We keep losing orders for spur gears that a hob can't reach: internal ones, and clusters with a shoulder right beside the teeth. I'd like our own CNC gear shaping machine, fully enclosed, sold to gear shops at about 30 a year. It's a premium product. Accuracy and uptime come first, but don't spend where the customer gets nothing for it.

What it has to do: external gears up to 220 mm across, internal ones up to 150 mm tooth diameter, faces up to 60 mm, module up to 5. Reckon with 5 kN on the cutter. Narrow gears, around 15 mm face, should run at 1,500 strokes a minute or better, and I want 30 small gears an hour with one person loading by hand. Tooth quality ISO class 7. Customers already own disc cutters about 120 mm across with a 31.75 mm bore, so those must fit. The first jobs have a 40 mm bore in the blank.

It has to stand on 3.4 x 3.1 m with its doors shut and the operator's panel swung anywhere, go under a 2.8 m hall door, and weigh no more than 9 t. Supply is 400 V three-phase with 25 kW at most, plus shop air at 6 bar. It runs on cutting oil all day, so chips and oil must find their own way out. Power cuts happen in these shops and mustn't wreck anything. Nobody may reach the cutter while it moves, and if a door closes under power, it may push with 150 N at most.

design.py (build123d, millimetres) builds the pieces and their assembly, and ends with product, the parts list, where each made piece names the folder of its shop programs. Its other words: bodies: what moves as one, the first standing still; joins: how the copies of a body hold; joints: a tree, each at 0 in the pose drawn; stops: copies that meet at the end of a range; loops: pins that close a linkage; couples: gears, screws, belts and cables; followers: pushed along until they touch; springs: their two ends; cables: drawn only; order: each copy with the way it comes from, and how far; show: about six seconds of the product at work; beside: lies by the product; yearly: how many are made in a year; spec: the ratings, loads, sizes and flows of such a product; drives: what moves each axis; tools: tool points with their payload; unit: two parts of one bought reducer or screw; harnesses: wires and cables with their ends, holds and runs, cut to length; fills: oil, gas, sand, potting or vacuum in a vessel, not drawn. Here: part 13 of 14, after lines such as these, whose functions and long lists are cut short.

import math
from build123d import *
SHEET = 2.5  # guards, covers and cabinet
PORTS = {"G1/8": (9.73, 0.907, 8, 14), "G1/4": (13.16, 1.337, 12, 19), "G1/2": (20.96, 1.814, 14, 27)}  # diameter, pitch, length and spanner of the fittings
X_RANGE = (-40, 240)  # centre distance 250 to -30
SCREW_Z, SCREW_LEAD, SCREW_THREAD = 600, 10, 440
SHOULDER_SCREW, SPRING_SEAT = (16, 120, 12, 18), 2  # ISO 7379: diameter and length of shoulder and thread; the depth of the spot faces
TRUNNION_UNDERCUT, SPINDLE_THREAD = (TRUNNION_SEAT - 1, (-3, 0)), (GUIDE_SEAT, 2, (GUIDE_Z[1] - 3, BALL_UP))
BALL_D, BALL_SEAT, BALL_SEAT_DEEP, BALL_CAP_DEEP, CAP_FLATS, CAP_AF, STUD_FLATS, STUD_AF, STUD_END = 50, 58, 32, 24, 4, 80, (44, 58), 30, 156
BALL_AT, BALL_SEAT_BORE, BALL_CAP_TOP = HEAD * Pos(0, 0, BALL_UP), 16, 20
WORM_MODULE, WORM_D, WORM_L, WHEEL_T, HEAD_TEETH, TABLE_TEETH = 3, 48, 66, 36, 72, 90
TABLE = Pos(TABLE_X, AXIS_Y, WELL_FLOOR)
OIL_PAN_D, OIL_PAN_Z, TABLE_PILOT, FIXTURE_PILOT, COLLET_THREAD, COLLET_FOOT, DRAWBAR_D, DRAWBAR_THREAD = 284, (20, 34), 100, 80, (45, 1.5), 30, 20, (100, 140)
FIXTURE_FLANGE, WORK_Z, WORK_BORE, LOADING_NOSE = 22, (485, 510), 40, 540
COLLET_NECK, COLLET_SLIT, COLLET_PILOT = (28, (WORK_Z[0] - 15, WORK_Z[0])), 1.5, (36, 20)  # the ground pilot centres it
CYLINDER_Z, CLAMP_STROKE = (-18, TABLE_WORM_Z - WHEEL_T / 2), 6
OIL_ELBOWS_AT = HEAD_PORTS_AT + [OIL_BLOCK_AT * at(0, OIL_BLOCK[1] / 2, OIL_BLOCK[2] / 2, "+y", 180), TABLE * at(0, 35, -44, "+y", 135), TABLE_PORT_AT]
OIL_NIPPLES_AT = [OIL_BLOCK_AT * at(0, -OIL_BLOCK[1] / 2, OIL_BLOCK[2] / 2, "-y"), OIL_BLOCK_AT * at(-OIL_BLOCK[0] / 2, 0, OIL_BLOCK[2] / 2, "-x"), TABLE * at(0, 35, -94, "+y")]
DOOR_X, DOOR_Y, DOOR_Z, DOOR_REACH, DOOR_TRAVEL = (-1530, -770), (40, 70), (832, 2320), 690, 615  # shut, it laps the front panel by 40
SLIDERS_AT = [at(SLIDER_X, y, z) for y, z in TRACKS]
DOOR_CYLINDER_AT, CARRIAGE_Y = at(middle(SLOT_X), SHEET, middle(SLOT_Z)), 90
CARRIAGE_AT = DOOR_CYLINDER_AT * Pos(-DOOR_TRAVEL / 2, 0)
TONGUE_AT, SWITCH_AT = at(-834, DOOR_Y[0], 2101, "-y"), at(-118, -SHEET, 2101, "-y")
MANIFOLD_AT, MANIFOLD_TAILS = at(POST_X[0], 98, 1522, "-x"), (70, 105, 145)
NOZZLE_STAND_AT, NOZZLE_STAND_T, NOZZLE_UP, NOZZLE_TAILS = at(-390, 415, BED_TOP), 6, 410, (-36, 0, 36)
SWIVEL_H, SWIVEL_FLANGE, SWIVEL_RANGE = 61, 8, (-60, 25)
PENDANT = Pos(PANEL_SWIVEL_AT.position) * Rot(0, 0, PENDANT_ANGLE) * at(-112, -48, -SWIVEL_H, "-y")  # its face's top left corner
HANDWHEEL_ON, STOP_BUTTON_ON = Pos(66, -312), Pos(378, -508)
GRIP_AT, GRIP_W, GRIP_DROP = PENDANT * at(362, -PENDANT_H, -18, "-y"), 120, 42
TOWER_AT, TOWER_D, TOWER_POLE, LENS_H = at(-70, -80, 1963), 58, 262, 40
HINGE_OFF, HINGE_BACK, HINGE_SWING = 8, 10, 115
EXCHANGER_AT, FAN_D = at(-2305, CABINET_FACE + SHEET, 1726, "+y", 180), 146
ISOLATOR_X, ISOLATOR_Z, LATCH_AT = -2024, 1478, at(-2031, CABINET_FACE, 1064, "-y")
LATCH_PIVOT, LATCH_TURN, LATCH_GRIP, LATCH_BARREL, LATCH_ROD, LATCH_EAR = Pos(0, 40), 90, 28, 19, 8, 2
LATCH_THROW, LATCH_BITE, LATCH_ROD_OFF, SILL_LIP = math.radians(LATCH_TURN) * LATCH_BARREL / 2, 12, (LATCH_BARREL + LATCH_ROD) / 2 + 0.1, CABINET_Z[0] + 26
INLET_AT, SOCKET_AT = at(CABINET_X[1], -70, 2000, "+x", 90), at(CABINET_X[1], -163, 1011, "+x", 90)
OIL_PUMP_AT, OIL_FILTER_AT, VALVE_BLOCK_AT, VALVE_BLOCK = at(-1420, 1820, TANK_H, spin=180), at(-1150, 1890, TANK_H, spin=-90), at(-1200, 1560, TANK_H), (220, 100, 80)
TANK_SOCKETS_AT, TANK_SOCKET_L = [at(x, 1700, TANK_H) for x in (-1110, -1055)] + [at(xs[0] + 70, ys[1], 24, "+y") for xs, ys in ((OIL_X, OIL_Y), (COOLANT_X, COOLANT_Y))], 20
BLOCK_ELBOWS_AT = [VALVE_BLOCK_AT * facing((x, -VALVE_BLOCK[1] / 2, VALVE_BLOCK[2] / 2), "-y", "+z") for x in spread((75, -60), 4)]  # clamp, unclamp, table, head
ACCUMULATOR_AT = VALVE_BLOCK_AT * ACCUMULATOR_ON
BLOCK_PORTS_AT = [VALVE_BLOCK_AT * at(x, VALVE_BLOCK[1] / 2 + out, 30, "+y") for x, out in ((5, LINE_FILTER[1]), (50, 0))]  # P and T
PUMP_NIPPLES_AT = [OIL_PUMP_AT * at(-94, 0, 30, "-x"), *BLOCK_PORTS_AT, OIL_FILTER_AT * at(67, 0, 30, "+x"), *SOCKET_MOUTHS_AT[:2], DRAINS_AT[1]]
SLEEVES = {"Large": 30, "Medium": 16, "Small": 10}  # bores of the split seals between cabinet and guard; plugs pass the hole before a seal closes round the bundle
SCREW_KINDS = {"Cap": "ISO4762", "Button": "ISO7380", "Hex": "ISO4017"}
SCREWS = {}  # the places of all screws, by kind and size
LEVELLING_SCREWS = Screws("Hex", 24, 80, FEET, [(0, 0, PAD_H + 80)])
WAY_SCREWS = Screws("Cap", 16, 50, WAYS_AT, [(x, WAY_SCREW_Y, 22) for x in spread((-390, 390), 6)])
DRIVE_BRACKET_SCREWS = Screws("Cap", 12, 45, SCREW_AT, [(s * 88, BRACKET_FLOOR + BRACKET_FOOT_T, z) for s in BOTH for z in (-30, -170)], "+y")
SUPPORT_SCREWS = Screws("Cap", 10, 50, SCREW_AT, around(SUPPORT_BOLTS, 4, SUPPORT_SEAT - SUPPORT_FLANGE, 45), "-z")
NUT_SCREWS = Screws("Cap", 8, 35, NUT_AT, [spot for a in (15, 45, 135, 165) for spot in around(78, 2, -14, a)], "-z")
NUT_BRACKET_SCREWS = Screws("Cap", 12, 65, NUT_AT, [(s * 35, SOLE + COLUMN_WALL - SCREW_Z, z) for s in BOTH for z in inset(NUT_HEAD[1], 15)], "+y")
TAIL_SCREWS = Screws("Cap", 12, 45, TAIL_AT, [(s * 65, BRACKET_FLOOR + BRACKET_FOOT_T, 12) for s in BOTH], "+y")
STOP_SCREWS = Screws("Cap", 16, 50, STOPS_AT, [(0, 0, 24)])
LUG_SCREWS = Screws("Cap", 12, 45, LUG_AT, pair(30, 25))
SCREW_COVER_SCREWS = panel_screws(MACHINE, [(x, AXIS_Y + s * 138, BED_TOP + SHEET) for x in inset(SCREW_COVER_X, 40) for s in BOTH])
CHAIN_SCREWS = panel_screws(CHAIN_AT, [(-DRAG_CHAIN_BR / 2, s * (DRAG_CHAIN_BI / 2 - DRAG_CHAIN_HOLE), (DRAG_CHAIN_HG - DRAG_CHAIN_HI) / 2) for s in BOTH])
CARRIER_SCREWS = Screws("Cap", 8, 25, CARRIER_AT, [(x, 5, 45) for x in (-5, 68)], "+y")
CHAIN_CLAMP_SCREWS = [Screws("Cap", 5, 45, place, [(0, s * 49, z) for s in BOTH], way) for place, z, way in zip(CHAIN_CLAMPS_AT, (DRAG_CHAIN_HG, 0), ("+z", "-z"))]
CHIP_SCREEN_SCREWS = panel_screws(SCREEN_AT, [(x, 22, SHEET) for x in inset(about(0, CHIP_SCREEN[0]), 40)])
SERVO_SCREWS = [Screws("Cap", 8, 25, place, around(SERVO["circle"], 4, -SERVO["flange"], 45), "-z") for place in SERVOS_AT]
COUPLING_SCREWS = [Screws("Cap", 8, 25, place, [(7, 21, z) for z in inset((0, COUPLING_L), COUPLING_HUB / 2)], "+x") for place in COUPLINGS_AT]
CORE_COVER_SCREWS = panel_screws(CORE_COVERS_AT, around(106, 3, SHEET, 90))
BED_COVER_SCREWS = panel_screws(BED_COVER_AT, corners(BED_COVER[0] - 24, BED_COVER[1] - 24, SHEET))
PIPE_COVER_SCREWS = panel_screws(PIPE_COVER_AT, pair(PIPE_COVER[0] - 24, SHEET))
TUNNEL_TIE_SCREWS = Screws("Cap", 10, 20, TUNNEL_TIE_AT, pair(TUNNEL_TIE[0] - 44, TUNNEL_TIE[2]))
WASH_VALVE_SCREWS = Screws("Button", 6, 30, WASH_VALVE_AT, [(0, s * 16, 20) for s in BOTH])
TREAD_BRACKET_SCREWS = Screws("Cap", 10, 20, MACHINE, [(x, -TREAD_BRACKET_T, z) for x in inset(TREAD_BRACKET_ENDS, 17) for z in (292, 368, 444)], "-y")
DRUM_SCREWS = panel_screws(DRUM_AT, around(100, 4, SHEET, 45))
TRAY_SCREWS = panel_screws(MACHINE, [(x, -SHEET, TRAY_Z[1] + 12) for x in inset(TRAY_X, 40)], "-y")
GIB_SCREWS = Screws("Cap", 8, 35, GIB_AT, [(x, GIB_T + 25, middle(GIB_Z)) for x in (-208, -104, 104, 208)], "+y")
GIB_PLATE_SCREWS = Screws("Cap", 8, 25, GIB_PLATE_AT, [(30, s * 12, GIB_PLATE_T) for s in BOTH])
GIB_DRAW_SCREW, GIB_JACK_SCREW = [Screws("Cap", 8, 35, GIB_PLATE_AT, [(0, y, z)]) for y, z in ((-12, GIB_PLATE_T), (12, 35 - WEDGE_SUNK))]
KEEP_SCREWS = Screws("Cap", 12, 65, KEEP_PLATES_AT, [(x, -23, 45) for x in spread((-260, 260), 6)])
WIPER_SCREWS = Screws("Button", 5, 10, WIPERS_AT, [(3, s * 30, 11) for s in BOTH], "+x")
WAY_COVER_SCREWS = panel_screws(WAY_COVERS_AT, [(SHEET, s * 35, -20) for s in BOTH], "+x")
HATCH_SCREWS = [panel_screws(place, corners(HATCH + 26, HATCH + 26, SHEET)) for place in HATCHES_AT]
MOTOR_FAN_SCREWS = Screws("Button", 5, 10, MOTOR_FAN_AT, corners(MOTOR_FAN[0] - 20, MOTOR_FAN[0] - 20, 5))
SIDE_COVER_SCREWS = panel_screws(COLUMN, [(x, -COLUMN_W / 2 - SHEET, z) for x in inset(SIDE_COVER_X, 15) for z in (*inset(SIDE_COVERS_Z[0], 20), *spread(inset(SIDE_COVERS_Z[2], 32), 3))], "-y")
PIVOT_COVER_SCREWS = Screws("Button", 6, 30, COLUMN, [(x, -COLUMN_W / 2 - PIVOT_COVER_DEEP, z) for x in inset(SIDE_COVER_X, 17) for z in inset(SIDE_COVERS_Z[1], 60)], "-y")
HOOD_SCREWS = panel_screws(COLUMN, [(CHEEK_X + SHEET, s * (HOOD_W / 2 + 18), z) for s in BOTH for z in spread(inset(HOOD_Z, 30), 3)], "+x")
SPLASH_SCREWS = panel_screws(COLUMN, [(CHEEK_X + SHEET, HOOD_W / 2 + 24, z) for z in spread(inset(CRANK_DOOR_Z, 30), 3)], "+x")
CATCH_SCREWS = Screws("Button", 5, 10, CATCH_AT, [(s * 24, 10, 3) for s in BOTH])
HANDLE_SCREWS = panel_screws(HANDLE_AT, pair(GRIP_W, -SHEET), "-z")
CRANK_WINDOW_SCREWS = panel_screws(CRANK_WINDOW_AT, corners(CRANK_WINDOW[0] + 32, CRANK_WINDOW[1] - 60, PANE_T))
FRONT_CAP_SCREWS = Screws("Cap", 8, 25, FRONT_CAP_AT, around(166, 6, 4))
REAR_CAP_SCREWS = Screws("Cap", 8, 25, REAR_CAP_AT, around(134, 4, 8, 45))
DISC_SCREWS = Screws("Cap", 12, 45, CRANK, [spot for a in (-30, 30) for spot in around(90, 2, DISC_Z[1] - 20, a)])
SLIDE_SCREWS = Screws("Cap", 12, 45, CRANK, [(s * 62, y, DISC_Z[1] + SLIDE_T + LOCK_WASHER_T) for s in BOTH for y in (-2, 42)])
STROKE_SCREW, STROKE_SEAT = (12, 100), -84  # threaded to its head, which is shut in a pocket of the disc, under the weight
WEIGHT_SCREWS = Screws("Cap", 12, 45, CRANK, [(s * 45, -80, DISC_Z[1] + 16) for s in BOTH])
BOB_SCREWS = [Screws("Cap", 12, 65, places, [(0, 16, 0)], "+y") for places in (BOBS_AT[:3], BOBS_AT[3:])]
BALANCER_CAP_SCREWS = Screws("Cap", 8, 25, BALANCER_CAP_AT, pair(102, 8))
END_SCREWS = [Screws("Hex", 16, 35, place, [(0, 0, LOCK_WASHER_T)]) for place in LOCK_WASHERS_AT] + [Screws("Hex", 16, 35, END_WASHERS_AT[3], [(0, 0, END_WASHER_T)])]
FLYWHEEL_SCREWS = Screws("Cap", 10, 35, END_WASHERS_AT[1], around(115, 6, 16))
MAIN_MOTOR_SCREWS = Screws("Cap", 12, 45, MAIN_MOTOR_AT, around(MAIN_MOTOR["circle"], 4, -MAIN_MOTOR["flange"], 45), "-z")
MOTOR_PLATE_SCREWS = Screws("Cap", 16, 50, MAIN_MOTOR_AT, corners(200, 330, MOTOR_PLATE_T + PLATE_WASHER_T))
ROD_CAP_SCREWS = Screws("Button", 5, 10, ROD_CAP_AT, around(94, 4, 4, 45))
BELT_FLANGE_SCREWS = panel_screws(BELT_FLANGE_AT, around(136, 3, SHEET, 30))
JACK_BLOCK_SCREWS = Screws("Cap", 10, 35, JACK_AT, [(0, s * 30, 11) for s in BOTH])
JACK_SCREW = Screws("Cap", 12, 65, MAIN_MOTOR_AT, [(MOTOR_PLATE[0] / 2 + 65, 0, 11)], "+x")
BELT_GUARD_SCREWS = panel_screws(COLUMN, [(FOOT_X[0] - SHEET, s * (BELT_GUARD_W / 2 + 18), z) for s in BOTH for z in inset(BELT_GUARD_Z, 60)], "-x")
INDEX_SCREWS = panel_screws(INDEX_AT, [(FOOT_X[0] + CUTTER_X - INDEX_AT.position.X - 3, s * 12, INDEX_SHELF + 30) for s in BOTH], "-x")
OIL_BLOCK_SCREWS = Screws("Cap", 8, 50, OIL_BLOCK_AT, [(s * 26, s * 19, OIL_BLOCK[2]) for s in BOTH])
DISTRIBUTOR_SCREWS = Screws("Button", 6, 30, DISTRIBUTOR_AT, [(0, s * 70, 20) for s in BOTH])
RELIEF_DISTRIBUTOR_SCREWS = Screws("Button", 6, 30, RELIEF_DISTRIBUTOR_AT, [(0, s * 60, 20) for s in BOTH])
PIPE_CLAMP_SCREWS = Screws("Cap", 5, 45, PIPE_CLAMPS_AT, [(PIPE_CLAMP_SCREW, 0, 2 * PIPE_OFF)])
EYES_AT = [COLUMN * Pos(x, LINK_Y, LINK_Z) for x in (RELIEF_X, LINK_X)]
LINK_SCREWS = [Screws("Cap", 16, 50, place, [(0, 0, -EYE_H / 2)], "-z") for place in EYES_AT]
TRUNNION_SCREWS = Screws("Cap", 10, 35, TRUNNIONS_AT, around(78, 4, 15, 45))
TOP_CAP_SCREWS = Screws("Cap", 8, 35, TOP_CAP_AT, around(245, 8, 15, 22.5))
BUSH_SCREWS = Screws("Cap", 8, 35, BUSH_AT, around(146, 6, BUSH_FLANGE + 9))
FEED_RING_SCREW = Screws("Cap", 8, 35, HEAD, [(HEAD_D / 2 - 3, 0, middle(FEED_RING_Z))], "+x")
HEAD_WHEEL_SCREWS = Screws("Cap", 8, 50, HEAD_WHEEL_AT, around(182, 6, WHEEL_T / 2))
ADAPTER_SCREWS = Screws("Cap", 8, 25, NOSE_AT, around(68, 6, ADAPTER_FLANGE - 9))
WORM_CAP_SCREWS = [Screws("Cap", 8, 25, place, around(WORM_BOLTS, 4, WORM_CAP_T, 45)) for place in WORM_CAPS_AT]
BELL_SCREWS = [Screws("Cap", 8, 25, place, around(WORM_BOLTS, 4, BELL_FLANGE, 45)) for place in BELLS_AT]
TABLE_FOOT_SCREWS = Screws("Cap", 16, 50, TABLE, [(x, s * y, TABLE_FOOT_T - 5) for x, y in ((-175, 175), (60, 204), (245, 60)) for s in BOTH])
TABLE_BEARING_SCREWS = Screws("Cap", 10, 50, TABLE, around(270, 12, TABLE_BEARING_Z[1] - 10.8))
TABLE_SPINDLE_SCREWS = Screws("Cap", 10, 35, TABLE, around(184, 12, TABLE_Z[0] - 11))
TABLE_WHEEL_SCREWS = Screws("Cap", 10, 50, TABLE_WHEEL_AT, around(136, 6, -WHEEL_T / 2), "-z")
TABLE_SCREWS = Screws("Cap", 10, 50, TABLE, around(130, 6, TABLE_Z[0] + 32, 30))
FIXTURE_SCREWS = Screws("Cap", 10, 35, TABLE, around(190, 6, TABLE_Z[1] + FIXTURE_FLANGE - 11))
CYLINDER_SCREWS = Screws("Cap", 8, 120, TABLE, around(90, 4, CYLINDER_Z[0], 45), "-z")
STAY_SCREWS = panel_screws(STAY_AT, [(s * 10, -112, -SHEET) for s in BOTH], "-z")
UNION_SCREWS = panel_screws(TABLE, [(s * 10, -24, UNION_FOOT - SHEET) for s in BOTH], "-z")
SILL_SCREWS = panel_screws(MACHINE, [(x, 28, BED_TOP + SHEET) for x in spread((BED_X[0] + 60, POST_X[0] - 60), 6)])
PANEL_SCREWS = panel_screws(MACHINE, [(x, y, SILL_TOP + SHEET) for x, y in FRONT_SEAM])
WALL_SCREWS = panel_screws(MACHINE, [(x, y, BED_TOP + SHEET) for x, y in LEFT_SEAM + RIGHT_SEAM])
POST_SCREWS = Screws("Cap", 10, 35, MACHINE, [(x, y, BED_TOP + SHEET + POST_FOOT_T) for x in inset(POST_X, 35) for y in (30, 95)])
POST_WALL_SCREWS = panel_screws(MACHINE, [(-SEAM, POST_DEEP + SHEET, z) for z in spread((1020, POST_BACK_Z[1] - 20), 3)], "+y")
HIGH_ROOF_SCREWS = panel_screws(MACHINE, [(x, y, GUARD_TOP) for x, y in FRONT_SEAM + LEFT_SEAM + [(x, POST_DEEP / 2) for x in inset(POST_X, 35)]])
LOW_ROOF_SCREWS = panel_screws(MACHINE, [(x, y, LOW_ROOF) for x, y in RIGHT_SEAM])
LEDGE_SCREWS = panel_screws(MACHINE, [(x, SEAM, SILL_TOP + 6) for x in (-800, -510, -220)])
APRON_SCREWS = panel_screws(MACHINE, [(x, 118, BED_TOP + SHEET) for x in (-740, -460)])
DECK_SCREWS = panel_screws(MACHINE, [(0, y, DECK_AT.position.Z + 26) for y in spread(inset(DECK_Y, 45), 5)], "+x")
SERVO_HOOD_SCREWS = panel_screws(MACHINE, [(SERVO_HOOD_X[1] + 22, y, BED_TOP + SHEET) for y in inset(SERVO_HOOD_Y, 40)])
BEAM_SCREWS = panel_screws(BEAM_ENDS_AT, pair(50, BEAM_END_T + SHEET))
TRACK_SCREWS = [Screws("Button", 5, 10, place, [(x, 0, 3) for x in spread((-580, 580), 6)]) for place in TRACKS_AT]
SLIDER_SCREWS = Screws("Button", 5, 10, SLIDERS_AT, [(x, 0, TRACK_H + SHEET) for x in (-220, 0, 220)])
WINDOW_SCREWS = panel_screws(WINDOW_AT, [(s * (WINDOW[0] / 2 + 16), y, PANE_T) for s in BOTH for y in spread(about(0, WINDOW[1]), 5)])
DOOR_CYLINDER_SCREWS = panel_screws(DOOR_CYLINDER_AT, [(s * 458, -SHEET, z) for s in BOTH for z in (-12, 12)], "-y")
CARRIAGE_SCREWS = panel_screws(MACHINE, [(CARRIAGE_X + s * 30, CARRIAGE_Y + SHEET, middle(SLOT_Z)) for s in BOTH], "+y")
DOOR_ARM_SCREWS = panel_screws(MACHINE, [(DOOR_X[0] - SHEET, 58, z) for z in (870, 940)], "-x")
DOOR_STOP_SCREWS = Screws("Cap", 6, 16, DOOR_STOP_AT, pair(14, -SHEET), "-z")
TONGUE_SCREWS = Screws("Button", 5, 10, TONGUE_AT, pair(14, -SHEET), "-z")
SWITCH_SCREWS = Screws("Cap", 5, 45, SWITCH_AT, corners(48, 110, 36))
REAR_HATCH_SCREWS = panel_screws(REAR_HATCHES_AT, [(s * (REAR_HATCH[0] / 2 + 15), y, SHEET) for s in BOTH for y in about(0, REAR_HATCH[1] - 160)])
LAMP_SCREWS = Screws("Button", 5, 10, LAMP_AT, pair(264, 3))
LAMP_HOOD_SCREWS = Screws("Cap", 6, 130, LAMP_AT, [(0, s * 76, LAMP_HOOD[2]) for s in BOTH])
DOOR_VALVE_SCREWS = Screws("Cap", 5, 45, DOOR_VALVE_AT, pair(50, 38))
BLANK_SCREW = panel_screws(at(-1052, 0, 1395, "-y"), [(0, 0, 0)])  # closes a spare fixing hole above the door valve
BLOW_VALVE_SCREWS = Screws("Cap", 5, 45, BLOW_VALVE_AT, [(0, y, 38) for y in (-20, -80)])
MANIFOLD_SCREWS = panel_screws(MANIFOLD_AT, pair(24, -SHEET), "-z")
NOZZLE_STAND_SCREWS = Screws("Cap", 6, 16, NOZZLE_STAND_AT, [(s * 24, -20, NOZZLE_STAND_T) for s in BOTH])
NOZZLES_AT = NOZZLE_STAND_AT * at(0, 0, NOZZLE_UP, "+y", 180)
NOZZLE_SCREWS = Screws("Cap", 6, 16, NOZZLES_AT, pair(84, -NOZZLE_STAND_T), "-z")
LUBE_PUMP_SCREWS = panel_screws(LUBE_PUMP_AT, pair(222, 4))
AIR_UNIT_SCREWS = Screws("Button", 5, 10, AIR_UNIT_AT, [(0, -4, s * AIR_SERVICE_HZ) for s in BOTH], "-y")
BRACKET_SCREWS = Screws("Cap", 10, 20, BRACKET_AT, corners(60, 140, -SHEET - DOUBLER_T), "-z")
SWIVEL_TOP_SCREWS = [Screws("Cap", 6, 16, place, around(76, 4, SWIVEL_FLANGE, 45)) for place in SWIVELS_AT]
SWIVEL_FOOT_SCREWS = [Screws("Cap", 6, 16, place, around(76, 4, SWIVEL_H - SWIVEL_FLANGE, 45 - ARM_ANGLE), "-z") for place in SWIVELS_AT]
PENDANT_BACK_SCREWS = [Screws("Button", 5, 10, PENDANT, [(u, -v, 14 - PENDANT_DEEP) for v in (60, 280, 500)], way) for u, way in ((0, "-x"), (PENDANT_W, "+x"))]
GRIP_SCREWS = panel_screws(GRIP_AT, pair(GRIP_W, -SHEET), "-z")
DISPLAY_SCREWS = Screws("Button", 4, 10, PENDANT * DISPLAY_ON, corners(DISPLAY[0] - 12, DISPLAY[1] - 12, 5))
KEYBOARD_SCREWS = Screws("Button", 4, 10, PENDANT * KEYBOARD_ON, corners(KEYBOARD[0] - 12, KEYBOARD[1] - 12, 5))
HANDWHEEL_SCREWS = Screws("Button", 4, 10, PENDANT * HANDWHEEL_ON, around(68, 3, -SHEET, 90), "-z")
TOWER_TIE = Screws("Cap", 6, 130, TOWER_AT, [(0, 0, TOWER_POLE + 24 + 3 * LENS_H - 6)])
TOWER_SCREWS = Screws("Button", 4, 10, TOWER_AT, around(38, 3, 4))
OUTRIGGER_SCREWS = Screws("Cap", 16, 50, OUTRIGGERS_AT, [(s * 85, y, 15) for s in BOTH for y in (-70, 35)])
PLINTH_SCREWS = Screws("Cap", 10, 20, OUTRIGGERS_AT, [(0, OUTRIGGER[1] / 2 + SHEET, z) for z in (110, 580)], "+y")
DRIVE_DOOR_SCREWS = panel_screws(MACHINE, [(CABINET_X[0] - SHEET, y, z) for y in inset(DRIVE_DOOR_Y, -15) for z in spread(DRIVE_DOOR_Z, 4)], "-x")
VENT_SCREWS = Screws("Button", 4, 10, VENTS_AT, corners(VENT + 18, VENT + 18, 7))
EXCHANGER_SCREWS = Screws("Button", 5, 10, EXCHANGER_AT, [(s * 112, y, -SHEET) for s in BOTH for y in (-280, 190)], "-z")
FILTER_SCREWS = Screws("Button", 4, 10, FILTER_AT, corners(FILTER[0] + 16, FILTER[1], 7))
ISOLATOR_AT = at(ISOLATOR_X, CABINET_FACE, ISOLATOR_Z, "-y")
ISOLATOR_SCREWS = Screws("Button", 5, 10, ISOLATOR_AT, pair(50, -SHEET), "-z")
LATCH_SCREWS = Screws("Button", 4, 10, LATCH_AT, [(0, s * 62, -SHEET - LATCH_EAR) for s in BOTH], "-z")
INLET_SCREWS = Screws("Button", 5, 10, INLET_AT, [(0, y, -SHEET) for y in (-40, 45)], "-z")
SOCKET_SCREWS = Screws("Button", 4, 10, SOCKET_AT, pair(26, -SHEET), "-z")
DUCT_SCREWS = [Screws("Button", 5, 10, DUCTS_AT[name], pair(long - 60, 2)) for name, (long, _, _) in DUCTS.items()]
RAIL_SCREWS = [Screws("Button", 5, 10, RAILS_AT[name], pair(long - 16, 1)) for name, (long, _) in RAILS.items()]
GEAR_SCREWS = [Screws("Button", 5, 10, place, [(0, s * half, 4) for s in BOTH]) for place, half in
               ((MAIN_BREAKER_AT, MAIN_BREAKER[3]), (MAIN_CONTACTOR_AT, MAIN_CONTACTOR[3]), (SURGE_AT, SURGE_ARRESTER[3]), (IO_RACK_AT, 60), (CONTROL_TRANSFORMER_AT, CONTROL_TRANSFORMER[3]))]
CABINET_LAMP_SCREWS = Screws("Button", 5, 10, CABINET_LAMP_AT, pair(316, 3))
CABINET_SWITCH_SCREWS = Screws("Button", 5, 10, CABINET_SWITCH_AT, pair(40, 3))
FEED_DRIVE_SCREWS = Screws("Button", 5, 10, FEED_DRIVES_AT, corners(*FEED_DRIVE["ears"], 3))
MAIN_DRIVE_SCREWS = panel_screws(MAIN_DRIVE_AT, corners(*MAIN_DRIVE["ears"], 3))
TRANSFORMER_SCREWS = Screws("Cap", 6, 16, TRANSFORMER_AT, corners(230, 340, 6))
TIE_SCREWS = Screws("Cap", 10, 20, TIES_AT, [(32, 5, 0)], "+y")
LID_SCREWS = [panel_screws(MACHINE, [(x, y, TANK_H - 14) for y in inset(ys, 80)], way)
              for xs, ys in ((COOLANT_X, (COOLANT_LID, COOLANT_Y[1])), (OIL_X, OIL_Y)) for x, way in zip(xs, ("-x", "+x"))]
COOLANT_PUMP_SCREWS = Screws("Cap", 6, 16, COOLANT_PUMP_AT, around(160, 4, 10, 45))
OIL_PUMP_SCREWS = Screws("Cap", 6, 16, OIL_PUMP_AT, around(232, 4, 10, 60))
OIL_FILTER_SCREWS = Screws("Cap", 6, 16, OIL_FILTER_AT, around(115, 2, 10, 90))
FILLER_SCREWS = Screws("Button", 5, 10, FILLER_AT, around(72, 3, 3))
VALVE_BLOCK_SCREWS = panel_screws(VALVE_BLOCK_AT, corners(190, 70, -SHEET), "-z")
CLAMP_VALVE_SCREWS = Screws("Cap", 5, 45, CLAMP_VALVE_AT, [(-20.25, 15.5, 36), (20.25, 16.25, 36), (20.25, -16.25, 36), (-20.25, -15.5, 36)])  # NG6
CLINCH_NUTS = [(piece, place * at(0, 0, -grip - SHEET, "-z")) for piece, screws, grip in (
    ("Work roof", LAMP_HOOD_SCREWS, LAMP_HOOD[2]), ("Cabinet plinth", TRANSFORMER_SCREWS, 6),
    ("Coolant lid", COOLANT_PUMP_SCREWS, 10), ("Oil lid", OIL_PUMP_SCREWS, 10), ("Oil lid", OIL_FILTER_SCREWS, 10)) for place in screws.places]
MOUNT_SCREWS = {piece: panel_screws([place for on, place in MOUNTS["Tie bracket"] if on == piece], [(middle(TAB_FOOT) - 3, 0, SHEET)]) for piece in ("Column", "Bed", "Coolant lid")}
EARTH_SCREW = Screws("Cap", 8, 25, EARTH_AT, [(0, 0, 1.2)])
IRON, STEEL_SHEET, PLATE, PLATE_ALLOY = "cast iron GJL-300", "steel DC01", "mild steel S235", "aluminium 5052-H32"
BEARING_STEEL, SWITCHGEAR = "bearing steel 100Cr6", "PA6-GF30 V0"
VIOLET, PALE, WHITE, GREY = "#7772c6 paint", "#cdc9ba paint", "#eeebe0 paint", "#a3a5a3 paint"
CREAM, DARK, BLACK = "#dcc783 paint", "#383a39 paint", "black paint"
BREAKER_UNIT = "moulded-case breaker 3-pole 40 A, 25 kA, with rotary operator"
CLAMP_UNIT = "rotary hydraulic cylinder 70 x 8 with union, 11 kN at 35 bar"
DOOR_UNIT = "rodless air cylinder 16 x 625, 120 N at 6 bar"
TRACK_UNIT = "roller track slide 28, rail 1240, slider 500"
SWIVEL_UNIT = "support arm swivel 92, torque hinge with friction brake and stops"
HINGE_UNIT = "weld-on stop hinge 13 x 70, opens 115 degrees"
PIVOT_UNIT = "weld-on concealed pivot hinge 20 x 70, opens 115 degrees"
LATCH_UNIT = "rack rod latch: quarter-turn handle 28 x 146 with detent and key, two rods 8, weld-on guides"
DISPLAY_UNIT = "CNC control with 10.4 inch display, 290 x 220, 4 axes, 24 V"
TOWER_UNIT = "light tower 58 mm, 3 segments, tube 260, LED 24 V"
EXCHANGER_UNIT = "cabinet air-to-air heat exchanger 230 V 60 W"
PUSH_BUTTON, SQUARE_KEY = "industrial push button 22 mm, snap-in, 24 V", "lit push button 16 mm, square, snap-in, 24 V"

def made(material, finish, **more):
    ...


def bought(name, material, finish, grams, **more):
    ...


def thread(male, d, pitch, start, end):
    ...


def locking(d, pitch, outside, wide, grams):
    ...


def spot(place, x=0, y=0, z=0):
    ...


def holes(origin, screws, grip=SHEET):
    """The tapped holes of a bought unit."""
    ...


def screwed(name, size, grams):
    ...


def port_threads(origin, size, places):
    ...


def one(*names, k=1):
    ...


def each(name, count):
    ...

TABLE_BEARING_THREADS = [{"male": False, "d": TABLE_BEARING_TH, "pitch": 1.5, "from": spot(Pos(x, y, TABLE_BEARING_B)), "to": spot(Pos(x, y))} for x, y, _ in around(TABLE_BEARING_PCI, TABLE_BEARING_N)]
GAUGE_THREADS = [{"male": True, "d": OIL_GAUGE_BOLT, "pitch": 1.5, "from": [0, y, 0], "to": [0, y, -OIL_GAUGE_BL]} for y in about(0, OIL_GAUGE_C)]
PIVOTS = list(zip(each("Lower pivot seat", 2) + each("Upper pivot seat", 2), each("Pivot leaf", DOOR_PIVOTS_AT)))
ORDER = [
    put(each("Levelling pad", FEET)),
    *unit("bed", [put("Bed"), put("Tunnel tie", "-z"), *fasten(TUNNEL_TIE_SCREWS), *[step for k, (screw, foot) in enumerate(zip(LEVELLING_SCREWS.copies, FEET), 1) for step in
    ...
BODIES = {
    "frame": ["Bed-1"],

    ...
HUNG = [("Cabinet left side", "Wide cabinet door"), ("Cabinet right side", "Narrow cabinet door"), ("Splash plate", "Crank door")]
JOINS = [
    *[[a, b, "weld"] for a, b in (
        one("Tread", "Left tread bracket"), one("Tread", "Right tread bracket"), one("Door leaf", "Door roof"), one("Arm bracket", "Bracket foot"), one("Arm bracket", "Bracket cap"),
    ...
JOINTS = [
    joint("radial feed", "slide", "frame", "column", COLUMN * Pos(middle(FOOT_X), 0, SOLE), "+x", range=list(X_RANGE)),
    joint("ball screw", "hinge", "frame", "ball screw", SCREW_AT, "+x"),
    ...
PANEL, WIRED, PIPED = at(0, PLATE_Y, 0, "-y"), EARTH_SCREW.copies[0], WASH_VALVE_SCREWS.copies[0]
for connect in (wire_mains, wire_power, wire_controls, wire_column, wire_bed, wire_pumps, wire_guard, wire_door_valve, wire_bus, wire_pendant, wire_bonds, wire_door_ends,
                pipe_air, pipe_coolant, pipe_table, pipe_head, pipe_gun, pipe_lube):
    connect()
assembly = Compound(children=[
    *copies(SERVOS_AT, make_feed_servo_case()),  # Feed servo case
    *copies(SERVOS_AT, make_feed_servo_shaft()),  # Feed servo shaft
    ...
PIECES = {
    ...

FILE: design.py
    "Slide washer": bought("wedge-locking washer pair DIN 25201, M12, wide", "hardened steel", "zinc steel", 9),
    "Stroke screw": bought("socket screw M12 x 100, 12.9, fully threaded", "alloy steel 42CrMo4", "blackened steel", 90, threads=[thread(True, STROKE_SCREW[0], 1.75, 0, -STROKE_SCREW[1])]),
    "Plate washer": bought("heavy washer DIN 6340, 17 x 45 x 6", "hardened steel", "blackened steel", 62),
    "Crank pulley": made("steel C45", "blackened steel"),
    "Flywheel": made("steel C45", "blackened steel"),
    "Motor pulley": made("steel C45", "blackened steel"),
    "Pulley key": bought("parallel key 14 x 9 x 45", "steel C45", "steel", 41),
    "Belt": bought("timing belt round-tooth 8 mm, 50 wide, endless, 1120 long, 140 teeth", "rubber", "black rubber", 270, flexible=True),
    "Main motor case": bought("AC servo motor 180 flange, 7.5 kW at 1500 rpm, 3000 at most, brake 50 N m", "aluminium and steel", BLACK, 28000),
    "Main motor shaft": bought("AC servo motor 180 flange, 7.5 kW at 1500 rpm, 3000 at most, brake 50 N m", "steel C45", "steel", 3900, threads=[thread(False, 16, 2, 113, 82)]),
    "Motor plate": made(PLATE, WHITE),
    "Jack block": made("steel C45", "blackened steel"),
    "Belt flange": made(STEEL_SHEET, "zinc steel"),
    "Belt guard": made(STEEL_SHEET, WHITE),
    "Index bracket": made(STEEL_SHEET, "zinc steel"),
    "Index sensor": bought("proximity switch 12 x 60, flush, 2 mm, PNP 24 V, 4-pin plug", "brass", "nickel", 25, threads=[thread(True, 12, 1, 0, 44)]),
    "Sensor nut": {"bought": "ISO4035 M12x1"},
    "Relief cam": made("case-hardening steel 16MnCr5", "ground steel"),
    "Cam key": bought("parallel key 10 x 8 x 25", "steel C45", "steel", 14),
    "Cam circlip": bought("shaft circlip DIN 471 70 x 2.5", "spring steel", "blackened steel", 22, flexible=True),
    "Relief shaft": made("alloy steel 42CrMo4", "steel"),
    "Relief bush": bought("flanged bronze bush 70 x 80 x 45 with oil holes and groove", "bronze CuSn12", "bronze", 410),
    "Relief pin": bought("grooved pin ISO 8740 12 x 90", "steel", "steel", 79),
    "Cam lever": made("steel C45", "blackened steel"),
    "Roller stud": bought("stud track roller bearing KR52, 52 x 24, M20 x 1.5", BEARING_STEEL, "ground steel", 190, threads=[thread(True, 20, 1.5, -46, -16)]),
    "Roller": bought("stud track roller bearing KR52, 52 x 24, M20 x 1.5", BEARING_STEEL, "ground steel", 270),
    "Relief spring": bought("die spring heavy duty, hole 32, rod 16, 76 long, 172 N/mm", "spring steel", "blue", 150.6),
    "Spring plug": bought("socket screw plug M36 x 1.5 x 30", "steel C45", "blackened steel", 200, threads=[thread(True, 36, 1.5, 0, 30)]),
    "Shoulder screw": bought("socket shoulder screw ISO 7379, 16 x 120, M12", "alloy steel 42CrMo4", "blackened steel", 240, threads=[thread(True, SHOULDER_SCREW[2], 1.75, 0, -SHOULDER_SCREW[3])]),
    "Relief link": made("steel C45", "blackened steel"),
    "Link eye ring": bought("spherical plain bearing 16 x 38 x 24, PTFE-lined, maintenance-free", BEARING_STEEL, "ground steel", 55),
    "Link eye ball": bought("spherical plain bearing 16 x 38 x 24, PTFE-lined, maintenance-free", BEARING_STEEL, "ground steel", 80),
    "Worm": made("nitriding steel 31CrMoV9", "ground steel"),
    "Cutter worm wheel": made("bronze CuSn12", "bronze"),
    "Table worm wheel": made("bronze CuSn12", "bronze"),
    "Worm bearing outer": bought("angular contact bearing 7206, 30 x 62 x 16, 40 deg", "bearing steel 100Cr6", "ground steel", 90),
    "Worm bearing inner": bought("angular contact bearing 7206, 30 x 62 x 16, 40 deg", "bearing steel 100Cr6 ring and rolling elements, cage", "ground steel", 110),
    "Worm cap": made("steel C45", "blackened steel"),
    "Worm spacer": made("steel C45", "ground steel"),
    "Worm ring": {"bought": "ORING 58x2", "material": "rubber NBR"},
    "Motor bell": made("steel C45", "blackened steel"),
    "Worm seal": bought("rotary shaft seal 30 x 47 x 7, type A, nbr", "rubber NBR", "black rubber", 12),
    "Head housing": made(IRON, DARK),
    "Trunnion": made("alloy steel 42CrMo4", "steel"),
    "Pivot preload ring": made("steel C45", "ground steel"),
    "Pivot bearing outer": bought("taper roller bearing 30208, 40 x 80 x 19.75", "bearing steel 100Cr6", "ground steel", 139),
    "Pivot bearing inner": bought("taper roller bearing 30208, 40 x 80 x 19.75", "bearing steel 100Cr6 ring and rollers, pressed steel cage", "ground steel", 281),
    "Sleeve bearing outer": bought("angular contact bearing 7030, 150 x 225 x 35, 15 deg, P4", "bearing steel 100Cr6", "ground steel", 1890),
    "Sleeve bearing inner": bought("angular contact bearing 7030, 150 x 225 x 35, 15 deg, P4", "bearing steel 100Cr6 ring and rolling elements, cage", "ground steel", 2310),
    "Head cap": made("steel C45", "blackened steel"),
    "Sleeve preload ring": made("steel C45", "ground steel"),
    "Guide sleeve": made("nitriding steel 31CrMoV9", "ground steel"),
    "Spur guide": made("nitriding steel 31CrMoV9", "ground steel"),
    "Guide lock nut": locking(70, 2, 92, 18, 370),
    "Cutter spindle": made("nitriding steel 31CrMoV9", "ground steel", threads=[thread(True, *SPINDLE_THREAD[:2], *SPINDLE_THREAD[2])]),
    "Ball seat": made("bronze CuAl10", "bronze"),
    "Ball cap": made("bronze CuAl10", "bronze", threads=[thread(False, *SPINDLE_THREAD[:2], -BALL_CAP_DEEP, 0)]),
    "Set screw": {"bought": "ISO4026 M6x10"},
    "Spindle bush": made("bronze CuSn12", "bronze"),
    "Bush ring": {"bought": "ORING 114x3", "material": "rubber NBR"},
    "Restrictor": bought("expanding restrictor insert 2.5 x 6, capillary 0.2", "stainless steel 303", "stainless steel", 0.2),
    "Oil feed ring": made("bronze CuSn12", "bronze"),
    "Seal ring": made("steel C45", "blackened steel"),
    "Spindle seal": bought("rod seal 90 x 105 x 9, nbr", "rubber NBR", "black rubber", 22),
    "Spindle scraper": bought("rod scraper 90 x 100 x 6, press-in", "rubber NBR", "black rubber", 14),
    "Cutter adapter": made("case-hardening steel 16MnCr5", "ground steel"),
    "Cutter": bought("disc shaper cutter, module 3, 38 teeth, bore 31.75, TiN", "high-speed steel M2", "gold", 1350),
    "Table housing": made(IRON, DARK),
    "Table bearing outer": bought("bolted crossed roller bearing 160 x 295 x 35 with grease groove, static 173 kN", "bearing steel", "ground steel", 6546),
    "Table bearing inner": bought("bolted crossed roller bearing 160 x 295 x 35 with grease groove, static 173 kN", "bearing steel", "ground steel", 4854, threads=TABLE_BEARING_THREADS),
    "Table oil pan": made("steel C45", "blackened steel"),
    "Worm jet": bought("expanding orifice insert 5.5 x 7, bore 0.5", "stainless steel 303", "stainless steel", 1.3),
    "Table spindle": made("alloy steel 42CrMo4", "steel"),
    "Work table": made("alloy steel 42CrMo4", "steel"),
    "Fixture": made("alloy steel 42CrMo4", "steel", threads=[thread(False, *COLLET_THREAD, WORK_Z[0], WORK_Z[0] - COLLET_FOOT)]),
    "Collet": made("alloy steel 42CrMo4", "ground steel", threads=[thread(True, *COLLET_THREAD, WORK_Z[0] - COLLET_FOOT, COLLET_NECK[1][0])]),
    "Drawbar": made("alloy steel 42CrMo4", "steel"),
    "Work gear": bought("workpiece: blank 144 x 25, bore 40, shaped to 46 teeth of module 3", "case-hardening steel 16MnCr5", "bright steel", 2650, prop=True),
    "Clamp cylinder": bought(CLAMP_UNIT, "steel C45", "blackened steel", 5500),
    "Clamp piston": bought(CLAMP_UNIT, "steel C45", "ground steel", 1200, threads=[thread(False, 20, 2.5, 130, 100)]),
    "Rotary union": bought(CLAMP_UNIT, "aluminium", "aluminium", 600, threads=holes(TABLE, UNION_SCREWS) + port_threads(TABLE, "G1/4", [OIL_ELBOWS_AT[3], OIL_NIPPLES_AT[2]])),
    "Union stay": made(STEEL_SHEET, "zinc steel"),
    "Sill": made(STEEL_SHEET, VIOLET),
    "Sill ledge": made("stainless steel 304", "stainless steel"),
    "Apron": made(STEEL_SHEET, WHITE),
    "Chip deck": made(STEEL_SHEET, DARK),
    "Servo hood": made(STEEL_SHEET, DARK),
    "Front panel": made(STEEL_SHEET, VIOLET),
    "Corner post": made(STEEL_SHEET, VIOLET),
    "Post foot": made(PLATE, VIOLET),
    "Post back": made(STEEL_SHEET, VIOLET),
    "Left wall": made(STEEL_SHEET, VIOLET),
    "Right wall": made(STEEL_SHEET, VIOLET),
    "Left rear wall": made(STEEL_SHEET, VIOLET),
    "Right rear wall": made(STEEL_SHEET, "#6b6760 paint"),
    "Wall hatch": made(STEEL_SHEET, VIOLET),
    "Column roof": made(STEEL_SHEET, WHITE),
    "Post cap": made(STEEL_SHEET, WHITE),
    "Work roof": made(STEEL_SHEET, WHITE),
    "Work lamp": bought("machine lamp LED 24 V 12 W, flush, IP67", "aluminium and glass", "white plastic", 900),
    "Lamp hood": made(STEEL_SHEET, WHITE),
    "Roof beam": made(STEEL_SHEET, PALE),
    "Beam end": made(PLATE, PALE),
    "Rating plate": made(PLATE_ALLOY, BLACK),
    "Oil chart plate": made(PLATE_ALLOY, "aluminium"),
    "Number plate": made(PLATE_ALLOY, BLACK),
    "Notice plate": made(PLATE_ALLOY, WHITE),
    "Cylinder cover": made(STEEL_SHEET, VIOLET),
    "Door leaf": made(STEEL_SHEET, VIOLET),
    "Door roof": made(STEEL_SHEET, PALE),
    "Window": made("PC", "clear"),
    "Sight pane": made("PC", "clear"),
    "Seam seal": bought("self-adhesive sealing strip 20 x 4.5, closed-cell NBR foam", "NBR foam", "black rubber", 25),
    "Door track": bought(TRACK_UNIT, "steel C45", "zinc steel", 2300),
    "Door slider": bought(TRACK_UNIT, "steel C45", "zinc steel", 900, threads=holes(SLIDERS_AT[0], SLIDER_SCREWS)),
    "Door cylinder": bought(DOOR_UNIT, "aluminium", BLACK, 2600, threads=holes(DOOR_CYLINDER_AT, DOOR_CYLINDER_SCREWS)),
    "Door carriage": bought(DOOR_UNIT, "aluminium", "aluminium", 530, threads=holes(CARRIAGE_AT, CARRIAGE_SCREWS)),
    "Door arm": made(STEEL_SHEET, "zinc steel"),
    "Door stop": made("acetal (POM)", "black plastic"),
    "Switch tongue": bought("tongue for a safety door switch, on a stand-off block", "stainless steel and PA6", "black plastic", 70, threads=holes(TONGUE_AT, TONGUE_SCREWS)),
    "Door switch": bought("safety door switch 72 x 146, locking 1300 N, 24 V", "PA6-GF30", "black plastic", 500),
    "Switch plate": made(STEEL_SHEET, "#6b6760 paint"),
    "Door valve": bought("5/2 air solenoid valve G1/8, 24 V 2 W, with speed controls", "aluminium", "aluminium", 570),
    "Blow valve": bought("air blow-off solenoid valve G1/4 with regulator, pressure switch and flow switch, 24 V 4 W", "aluminium", BLACK, 850),
    "Air service unit": bought("air service unit G1/4, filter-regulator, lubricator, 800 L/min", "aluminium, zinc and pc", "grey", 400),
    "Lubrication pump": bought("lubrication pump 3 L tank, 230 V 25 W, 20 bar", "aluminium and clear ABS", "grey", 3200),
    "Coolant manifold": bought("coolant manifold G3/4 with ball valve and three hose tails", "brass", "brass", 1700, threads=holes(MANIFOLD_AT, MANIFOLD_SCREWS)),
    "Nozzle stand": made(PLATE, "zinc steel"),
    "Nozzle bar": bought("coolant nozzle bar with two jointed nozzles and an air jet, G3/8", "aluminium and acetal", "aluminium", 350, threads=holes(NOZZLES_AT, NOZZLE_SCREWS, NOZZLE_STAND_T)),
    "Arm bracket": made(PLATE, VIOLET),
    "Bracket foot": made(PLATE, VIOLET),
    "Post doubler": made(PLATE, VIOLET),
    "Bracket cap": made(PLATE, VIOLET),
    "Swivel base": bought(SWIVEL_UNIT, "steel", "#6f6d4e paint", 600),
    "Swivel rotor": bought(SWIVEL_UNIT, "steel", "#6f6d4e paint", 700),
    "Pendant arm": made(PLATE, WHITE),
    "Arm cap": made(STEEL_SHEET, WHITE),
    "Pendant case": made(STEEL_SHEET, DARK),
    "Pendant doubler": made(PLATE, DARK),
    "Pendant bezel": made(STEEL_SHEET, DARK),
    "Pendant back": made(STEEL_SHEET, DARK),
    "Bow handle": bought("bow handle 120, round 10, M6", "steel", BLACK, 110, threads=holes(GRIP_AT, GRIP_SCREWS)),
    "Display unit": bought(DISPLAY_UNIT, "ABS and steel", "#4a4c4b plastic", 2400),
    "Screen": bought(DISPLAY_UNIT, "glass", "#14120f plastic", 400),
    "Soft key row": bought(DISPLAY_UNIT, "silicone", "white plastic", 27),
    "Keyboard": bought("CNC keyboard, 54 keys, 140 x 176, 24 V", "ABS and steel", "#4a4c4b plastic", 600),
    "Keyboard keys": bought("CNC keyboard, 54 keys, 140 x 176, 24 V", "silicone", "#cfc9a6 plastic", 60),
    "Panel meter": bought("panel counter 64 x 42, snap-in, 24 V", "ABS", "black plastic", 70),
    "Handwheel": bought("manual pulse generator 80, 100 steps, 5 V", "aluminium", "blackened steel", 270, threads=holes(PENDANT * HANDWHEEL_ON, HANDWHEEL_SCREWS)),
    "Selector switch": bought("panel selector switch 22 mm, 3 positions, 24 V", "PA6", "black plastic", 45),
    "Stop button": bought("emergency stop button 22 mm, snap-in, 42 mm head on a yellow collar, 2 NC", "PA6", "yellow plastic", 46),
    "Stop button head": bought("emergency stop button 22 mm, snap-in, 42 mm head on a yellow collar, 2 NC", "PA6", "red plastic", 14),
    "Red button": bought(f"{PUSH_BUTTON}, red", "PA6", "red plastic", 35),
    "Yellow button": bought(f"{PUSH_BUTTON}, yellow", "PA6", "yellow plastic", 35),
    "Green button": bought(f"{PUSH_BUTTON}, green", "PA6", "green plastic", 35),
    "Black button": bought(f"{PUSH_BUTTON}, black", "PA6", "black plastic", 35),
    "Green key": bought(f"{SQUARE_KEY}, green", "PC", "#4f9a72 plastic", 12),
    "White key": bought(f"{SQUARE_KEY}, white", "PC", "#d9dcb4 plastic", 12),
    "Black key": bought(f"{SQUARE_KEY}, black", "PC", "black plastic", 12),
    "Tower pole": bought(TOWER_UNIT, "aluminium", "#d8d4b8 plastic", 190, threads=[thread(False, 6, 1, TOWER_POLE + 24, TOWER_POLE)]),
    "Green lens": bought(TOWER_UNIT, "PC", "#6fae4a plastic", 50),
    "Amber lens": bought(TOWER_UNIT, "PC", "#e8903a plastic", 50),
    "Red lens": bought(TOWER_UNIT, "PC", "#d8453a plastic", 50),
    "Outrigger": made(PLATE, GREY),
    "Outrigger foot": made(PLATE, GREY),
    "Cabinet plinth": made(STEEL_SHEET, GREY),
    "Cabinet right side": made(STEEL_SHEET, GREY),
    "Cabinet left side": made(STEEL_SHEET, GREY, inside=CREAM),
    "Drive cover": made(STEEL_SHEET, GREY),
    "Filter fan": bought("cabinet filter fan, cut-out 224, 180 m3/h, 230 V 40 W", "ABS", "light grey plastic", 1400),
    "Cabinet back": made(STEEL_SHEET, GREY),
    "Cabinet roof": made(STEEL_SHEET, GREY),
    "Cabinet hood": made(STEEL_SHEET, GREY),
    "Cabinet lintel": made(STEEL_SHEET, CREAM),
    "Wide cabinet door": made(STEEL_SHEET, GREY),
    "Narrow cabinet door": made(STEEL_SHEET, GREY),
    "Hinge frame half": bought(HINGE_UNIT, PLATE, GREY, 110),
    "Hinge door half": bought(HINGE_UNIT, PLATE, GREY, 30),
    "Lower pivot seat": bought(PIVOT_UNIT, PLATE, GREY, 28),
    "Upper pivot seat": bought(PIVOT_UNIT, PLATE, GREY, 165),
    "Pivot leaf": bought(PIVOT_UNIT, PLATE, GREY, 24),
    "Heat exchanger": bought(EXCHANGER_UNIT, "steel and aluminium", WHITE, 7000, threads=holes(EXCHANGER_AT, EXCHANGER_SCREWS)),
    "Exchanger fan": bought(EXCHANGER_UNIT, "PBT and aluminium", "black plastic", 1000),
    "Door filter": bought("filter mat in frame 240 x 124", "PP and fleece", "#34312d plastic", 90),
    "Isolator handle": bought("door-coupled rotary handle for a moulded-case breaker, lockable", "PA6", "black plastic", 260, threads=holes(ISOLATOR_AT, ISOLATOR_SCREWS)),
    "Cabinet latch": bought(LATCH_UNIT, "zinc", "chrome", 190, threads=holes(LATCH_AT, LATCH_SCREWS, SHEET + LATCH_EAR)),
    "Latch handle": bought(LATCH_UNIT, "zinc", "chrome", 100),
    "Latch gear": bought(LATCH_UNIT, "PA6-GF30", "black plastic", 150),
    "Upper latch rod": bought(LATCH_UNIT, "steel", "zinc steel", 370),
    "Lower latch rod": bought(LATCH_UNIT, "steel", "zinc steel", 340),
    "Upper rod guide": bought(LATCH_UNIT, PLATE, GREY, 70),
    "Lower rod guide": bought(LATCH_UNIT, PLATE, GREY, 55),
    "Cabinet sill": made(STEEL_SHEET, CREAM),
    "Overlap strip": made(STEEL_SHEET, GREY),
    "Wide door gasket": bought("self-adhesive hollow door seal 10 x 23, 2.6 m", "rubber EPDM", "black rubber", 260),
    "Narrow door gasket": bought("self-adhesive hollow door seal 10 x 23, 4.1 m", "rubber EPDM", "black rubber", 410),
    "Earth stud": bought("weld-on earthing stud M6 with contact flange and nut", "steel", "zinc steel", 20),
    "Mains inlet": bought("conduit elbow body 1 1/4 inch with cover and four terminals", "aluminium", "aluminium", 450, threads=holes(INLET_AT, INLET_SCREWS)),
    "Conduit body": bought("straight conduit body 3/4 inch with cover and conduit connector", "aluminium", "grey paint", 260),
    "Valve socket": bought("surface socket 4-pole 24 V", "PA6", "white plastic", 40, threads=holes(SOCKET_AT, SOCKET_SCREWS)),
    "Switchgear plate": made(STEEL_SHEET, CREAM),
    "Side duct": made(STEEL_SHEET, CREAM),
    "Side duct strap": made(STEEL_SHEET, CREAM),
    "Side duct shoe": made(STEEL_SHEET, CREAM),
    "Drive plate": made(STEEL_SHEET, CREAM),
    "Main drive breaker": bought("circuit breaker 3-pole C32 400 V", SWITCHGEAR, "light grey plastic", 330),
    "Feed drive breaker": bought("circuit breaker 3-pole C16 400 V", SWITCHGEAR, "light grey plastic", 310),
    "Long duct": bought("slotted wiring duct 40 x 80, 460 long", "PVC", "#a9a2a0 plastic", 230),
    "Long duct lid": bought("wiring duct lid 40, 460 long", "PVC", "#b5adab plastic", 64),
    "Short duct": bought("slotted wiring duct 40 x 80, 200 long", "PVC", "#a9a2a0 plastic", 102),
    "Short duct lid": bought("wiring duct lid 40, 200 long", "PVC", "#b5adab plastic", 28),

    "Stub duct": bought("slotted wiring duct 40 x 80, 160 long", "PVC", "#a9a2a0 plastic", 80),
    "Stub duct lid": bought("wiring duct lid 40, 160 long", "PVC", "#b5adab plastic", 22),
    "Upright duct": bought("slotted wiring duct 60 x 80, 1700 long", "PVC", "#a9a2a0 plastic", 850),
    "Upright duct lid": bought("wiring duct lid 60, 1700 long", "PVC", "#b5adab plastic", 238),
    "Long rail": bought("DIN rail 35 x 7.5, slotted, 440 long", "steel", "zinc steel", 132),
    "Short rail": bought("DIN rail 35 x 7.5, slotted, 170 long", "steel", "zinc steel", 51),
    "Circuit breaker": bought("circuit breaker 3-pole D6 400 V", SWITCHGEAR, "light grey plastic", 300),
    "Motor breaker": bought("motor protection circuit breaker 3-pole 400 V, electronic overload trip 0.3 to 1.2 A, class 10", SWITCHGEAR, "light grey plastic", 380),
    "Contactor": bought("contactor 3-pole 9 A, coil 24 V DC", SWITCHGEAR, "#d9d3bf plastic", 130),
    "Relay": bought("plug-in relay 24 V 8 A on a rail socket, 16 wide", SWITCHGEAR, "black plastic", 60),
    "Safety controller": bought("safety relay 24 V, stop and guard door, with delayed outputs, 135 wide", SWITCHGEAR, "#f2b318 plastic", 520),
    "Power supply": bought("rail power supply, 400 V in, 24 V 10 A 240 W", SWITCHGEAR, "light grey plastic", 700),
    "Terminal strip": bought("rail terminals 2.5 mm2 24 A, block of 28 with plug-in bridges", SWITCHGEAR, "light grey plastic", 200),
    "Main breaker": bought(BREAKER_UNIT, "BMC", "dark grey plastic", 1160),
    "Main contactor": bought("screw-on contactor 3-pole 65 A with mirror contact, 70 x 110, coil 24 V DC", SWITCHGEAR, "#d9d3bf plastic", 750),
    "Surge arrester": bought("surge arrester 3-pole 400 V", SWITCHGEAR, "black plastic", 300),
    "Control transformer": bought("control transformer 400/230 V 250 VA with fuses", "steel and copper", BLACK, 3800),
    "Io rack": bought("CNC input and output rack, six modules, 24 V", SWITCHGEAR, "#d9a21f plastic", 1400),
    "Io plug": bought("CNC input and output rack, six modules, 24 V", SWITCHGEAR, "#d9d3bf plastic", 40),
    "Cabinet lamp": bought("cabinet lamp 230 V 10 W", "steel and PC", "#eadfb8 plastic", 420),
    "Cabinet door switch": bought("cabinet door switch 1 NC 1 NO, 230 V", "PA6", "black plastic", 60),
    "Feed drive": bought("servo drive 3 kW, 400 V, 11.9 A, 110 x 260 x 200", "aluminium and pc-abs v0", "dark grey plastic", 4500),
    "Main drive": bought("servo drive 7.5 kW, 400 V, 26 A, 170 x 330 x 230", "aluminium and pc-abs v0", "dark grey plastic", 9000),
    "Transformer": bought("three-phase autotransformer 25 kVA, 380 to 480 V in, 400 V out", "steel and copper", DARK, 95000),
    "Earth bar": bought("earth bar on rail feet, 28 ways to 16 mm2", "copper", "copper", 260),
    "Cable shelf": made(STEEL_SHEET, CREAM),
    "Tie comb": made(STEEL_SHEET, CREAM),
    "Tie tab": made(STEEL_SHEET, GREY),
    "Tie bracket": made(STEEL_SHEET, "zinc steel"),
    "Grommet": bought("rubber grommet, hole 66, bore 56", "NBR rubber", "black rubber", 14),
    "Small grommet": bought("rubber grommet, hole 34, bore 24", "NBR rubber", "black rubber", 4),
    "Arm grommet": bought("rubber grommet, hole 16, bore 9", "NBR rubber", "black rubber", 2),
    **{f"{size} cable seal": bought(f"split sealing grommet for double walls, IP54, hole 66, grip 25, soft insert for a bundle of {bore}", "NBR rubber", "black rubber", grams)
       for (size, bore), grams in zip(SLEEVES.items(), (125, 145, 150))},
    "Clinch nut": {"bought": "CLINCH M6"},
    "Coolant tank": made(STEEL_SHEET, BLACK),
    "Oil tank": made(STEEL_SHEET, PALE),
    "Coolant tank side": made(STEEL_SHEET, BLACK),
    "Oil tank side": made(STEEL_SHEET, PALE),
    "Coolant lid": made(STEEL_SHEET, BLACK),
    "Oil lid": made(STEEL_SHEET, PALE),
    "Oil level gauge": bought("oil level gauge 127 mm centres, M10", "aluminium and clear pa6", "black", 149, threads=GAUGE_THREADS),
    "Gauge nut": {"bought": "ISO4032 M10"},
    "Tank tie": made(PLATE, PALE),
    "Tank baffle": made(STEEL_SHEET, "steel"),
    "Tank handle": made(PLATE, DARK),
    "Tank socket": bought("weld socket G1/2", "steel", DARK, 55, threads=[thread(False, *PORTS["G1/2"][:2], 0, TANK_SOCKET_L)]),
    "Drain plug": screwed("screw plug G1/2 with sealing ring", "G1/2", 60),
    "Filler cap": bought("filler and breather cap with strainer, 10 micron", "steel", "chrome", 220),
    "Pump nipple": screwed("straight hose fitting G1/2, DN12, 160 bar", "G1/2", 85),
    "Accumulator": {**screwed("diaphragm accumulator 0.75 L, 210 bar, G1/2, nitrogen at 18 bar", "G1/2", 2800), "finish": BLACK},
    "Chip conveyor": bought("magnetic chip conveyor 460 wide, gear motor 400 V 90 W", "steel, stainless slide bed", DARK, 140000),
    "Coolant pump": bought("coolant immersion pump 100 L/min, 180 deep, 370 W, 400 V", "cast iron and aluminium", "grey paint", 12000),
    "Oil pump": bought("pressure-compensated vane pump 14 cm3, 20 L/min, 35 bar, with IEC 100 B5 motor 2.2 kW 400 V, thermal protector and drain cooler 30 W/K", "aluminium and steel", "grey paint", 27500, threads=port_threads(OIL_PUMP_AT, "G1/2", PUMP_NIPPLES_AT[:1])),
    "Return filter": bought("tank-top return filter 60 L/min, G1/2, 10 micron", "aluminium and PA6", "aluminium", 900, threads=port_threads(OIL_FILTER_AT, "G1/2", PUMP_NIPPLES_AT[3:4])),
    "Valve block": bought("NG6 subplate with pressure filter 10 micron, relief valve 45 bar, check valve, storage port with bleed screw, pressure switch and gauge", "aluminium", "aluminium", 6400, threads=holes(VALVE_BLOCK_AT, VALVE_BLOCK_SCREWS) + holes(VALVE_BLOCK_AT, CLAMP_VALVE_SCREWS, 36)
                          + port_threads(VALVE_BLOCK_AT, "G1/2", [*BLOCK_PORTS_AT, ACCUMULATOR_AT]) + port_threads(VALVE_BLOCK_AT, "G1/4", BLOCK_ELBOWS_AT)),
    "Clamp valve": bought("directional valve NG6, 4/2 detent, 24 V dc, 60 L/min", "cast iron", "dark grey paint", 1970),
    **{f"{kind} screw M{d}x{length}": {"bought": f"{SCREW_KINDS[kind]} M{d}x{length}"} for kind, d, length in SCREWS},
}

product = {
    "name": "CNC gear shaping machine",
    "yearly": 30,
    "pieces": {name: piece if "bought" in piece else {"folder": name.lower().replace(" ", "_"), **piece} for name, piece in PIECES.items()},
    "bodies": BODIES,
    "joins": JOINS,
    "joints": JOINTS,
    "stops": [
        *[{"joint": "radial feed", "at": travel, "between": ["Stop lug-1", stop]} for travel, stop in zip(X_RANGE, each("Buffer", 2))],
        {"joint": "work clamp", "at": 0, "between": one("Drawbar", "Collet")},
        {"joint": "work clamp", "at": CLAMP_STROKE, "between": one("Clamp piston", "Clamp cylinder")},
        {"joint": "door", "at": 0, "between": one("Door stop", "Front panel")},
        {"joint": "door", "at": DOOR_TRAVEL, "between": one("Door leaf", "Corner post")},
        {"joint": "crank door", "at": 0, "between": one("Crank door", "Column")},
        {"joint": "wide cabinet door", "at": 0, "between": one(*HUNG[0])},
        {"joint": "narrow cabinet door", "at": 0, "between": one(*HUNG[1])},
        *[{"joint": "cabinet latch", "at": angle, "between": one("Latch handle", "Cabinet latch")} for angle in (0, LATCH_TURN)],
        {"joint": "crank door", "at": HINGE_SWING, "between": one("Crank door", "Hinge frame half")},
        *[{"joint": door.lower(), "at": HINGE_SWING, "between": [leaf, f"{side}-1"]} for (side, door), (_, leaf) in zip(HUNG, PIVOTS[2:])],
        *[{"joint": name, "at": angle, "between": one("Swivel rotor", "Swivel base", k=k)} for name, k in (("arm swivel", 1), ("pendant swivel", 2)) for angle in SWIVEL_RANGE],
    ],
    "loops": [
        {"between": ["rod", "spindle"], "type": "ball", "at": spot(BALL_AT), "axis": [1, 0, 0]},
        {"between": ["link", "relief shaft"], "type": "ball", "at": spot(EYES_AT[0]), "axis": [0, 0, 1]},
    ],
    "couples": [
        {"follows": "ball screw", "drive": "radial feed", "ratio": -360 / SCREW_LEAD, "between": one("Ball screw", "Ball nut"), "unit": True},
        {"follows": "main rotor", "drive": "crank", "between": one("Motor pulley", "Crank pulley"), "belt": "Belt-1"},
        {"follows": "balancer", "drive": "crank", "ratio": -1, "between": ["Balancer gear-2", "Balancer gear-1"]},
        {"follows": "cutter worm", "drive": "cutter rotation", "ratio": HEAD_TEETH, "between": ["Worm-1", "Cutter worm wheel-1"]},
        {"follows": "table worm", "drive": "table", "ratio": -TABLE_TEETH, "between": ["Worm-2", "Table worm wheel-1"]},
        *[{"follows": f"{end.lower()} rod", "drive": "cabinet latch", "ratio": LATCH_THROW / LATCH_TURN, "between": one(f"{end} latch rod", "Latch handle"), "unit": True} for end in ("Upper", "Lower")],
    ],
    "followers": [{"joint": "relief lever", "between": one("Roller", "Relief cam"), "toward": -1}],
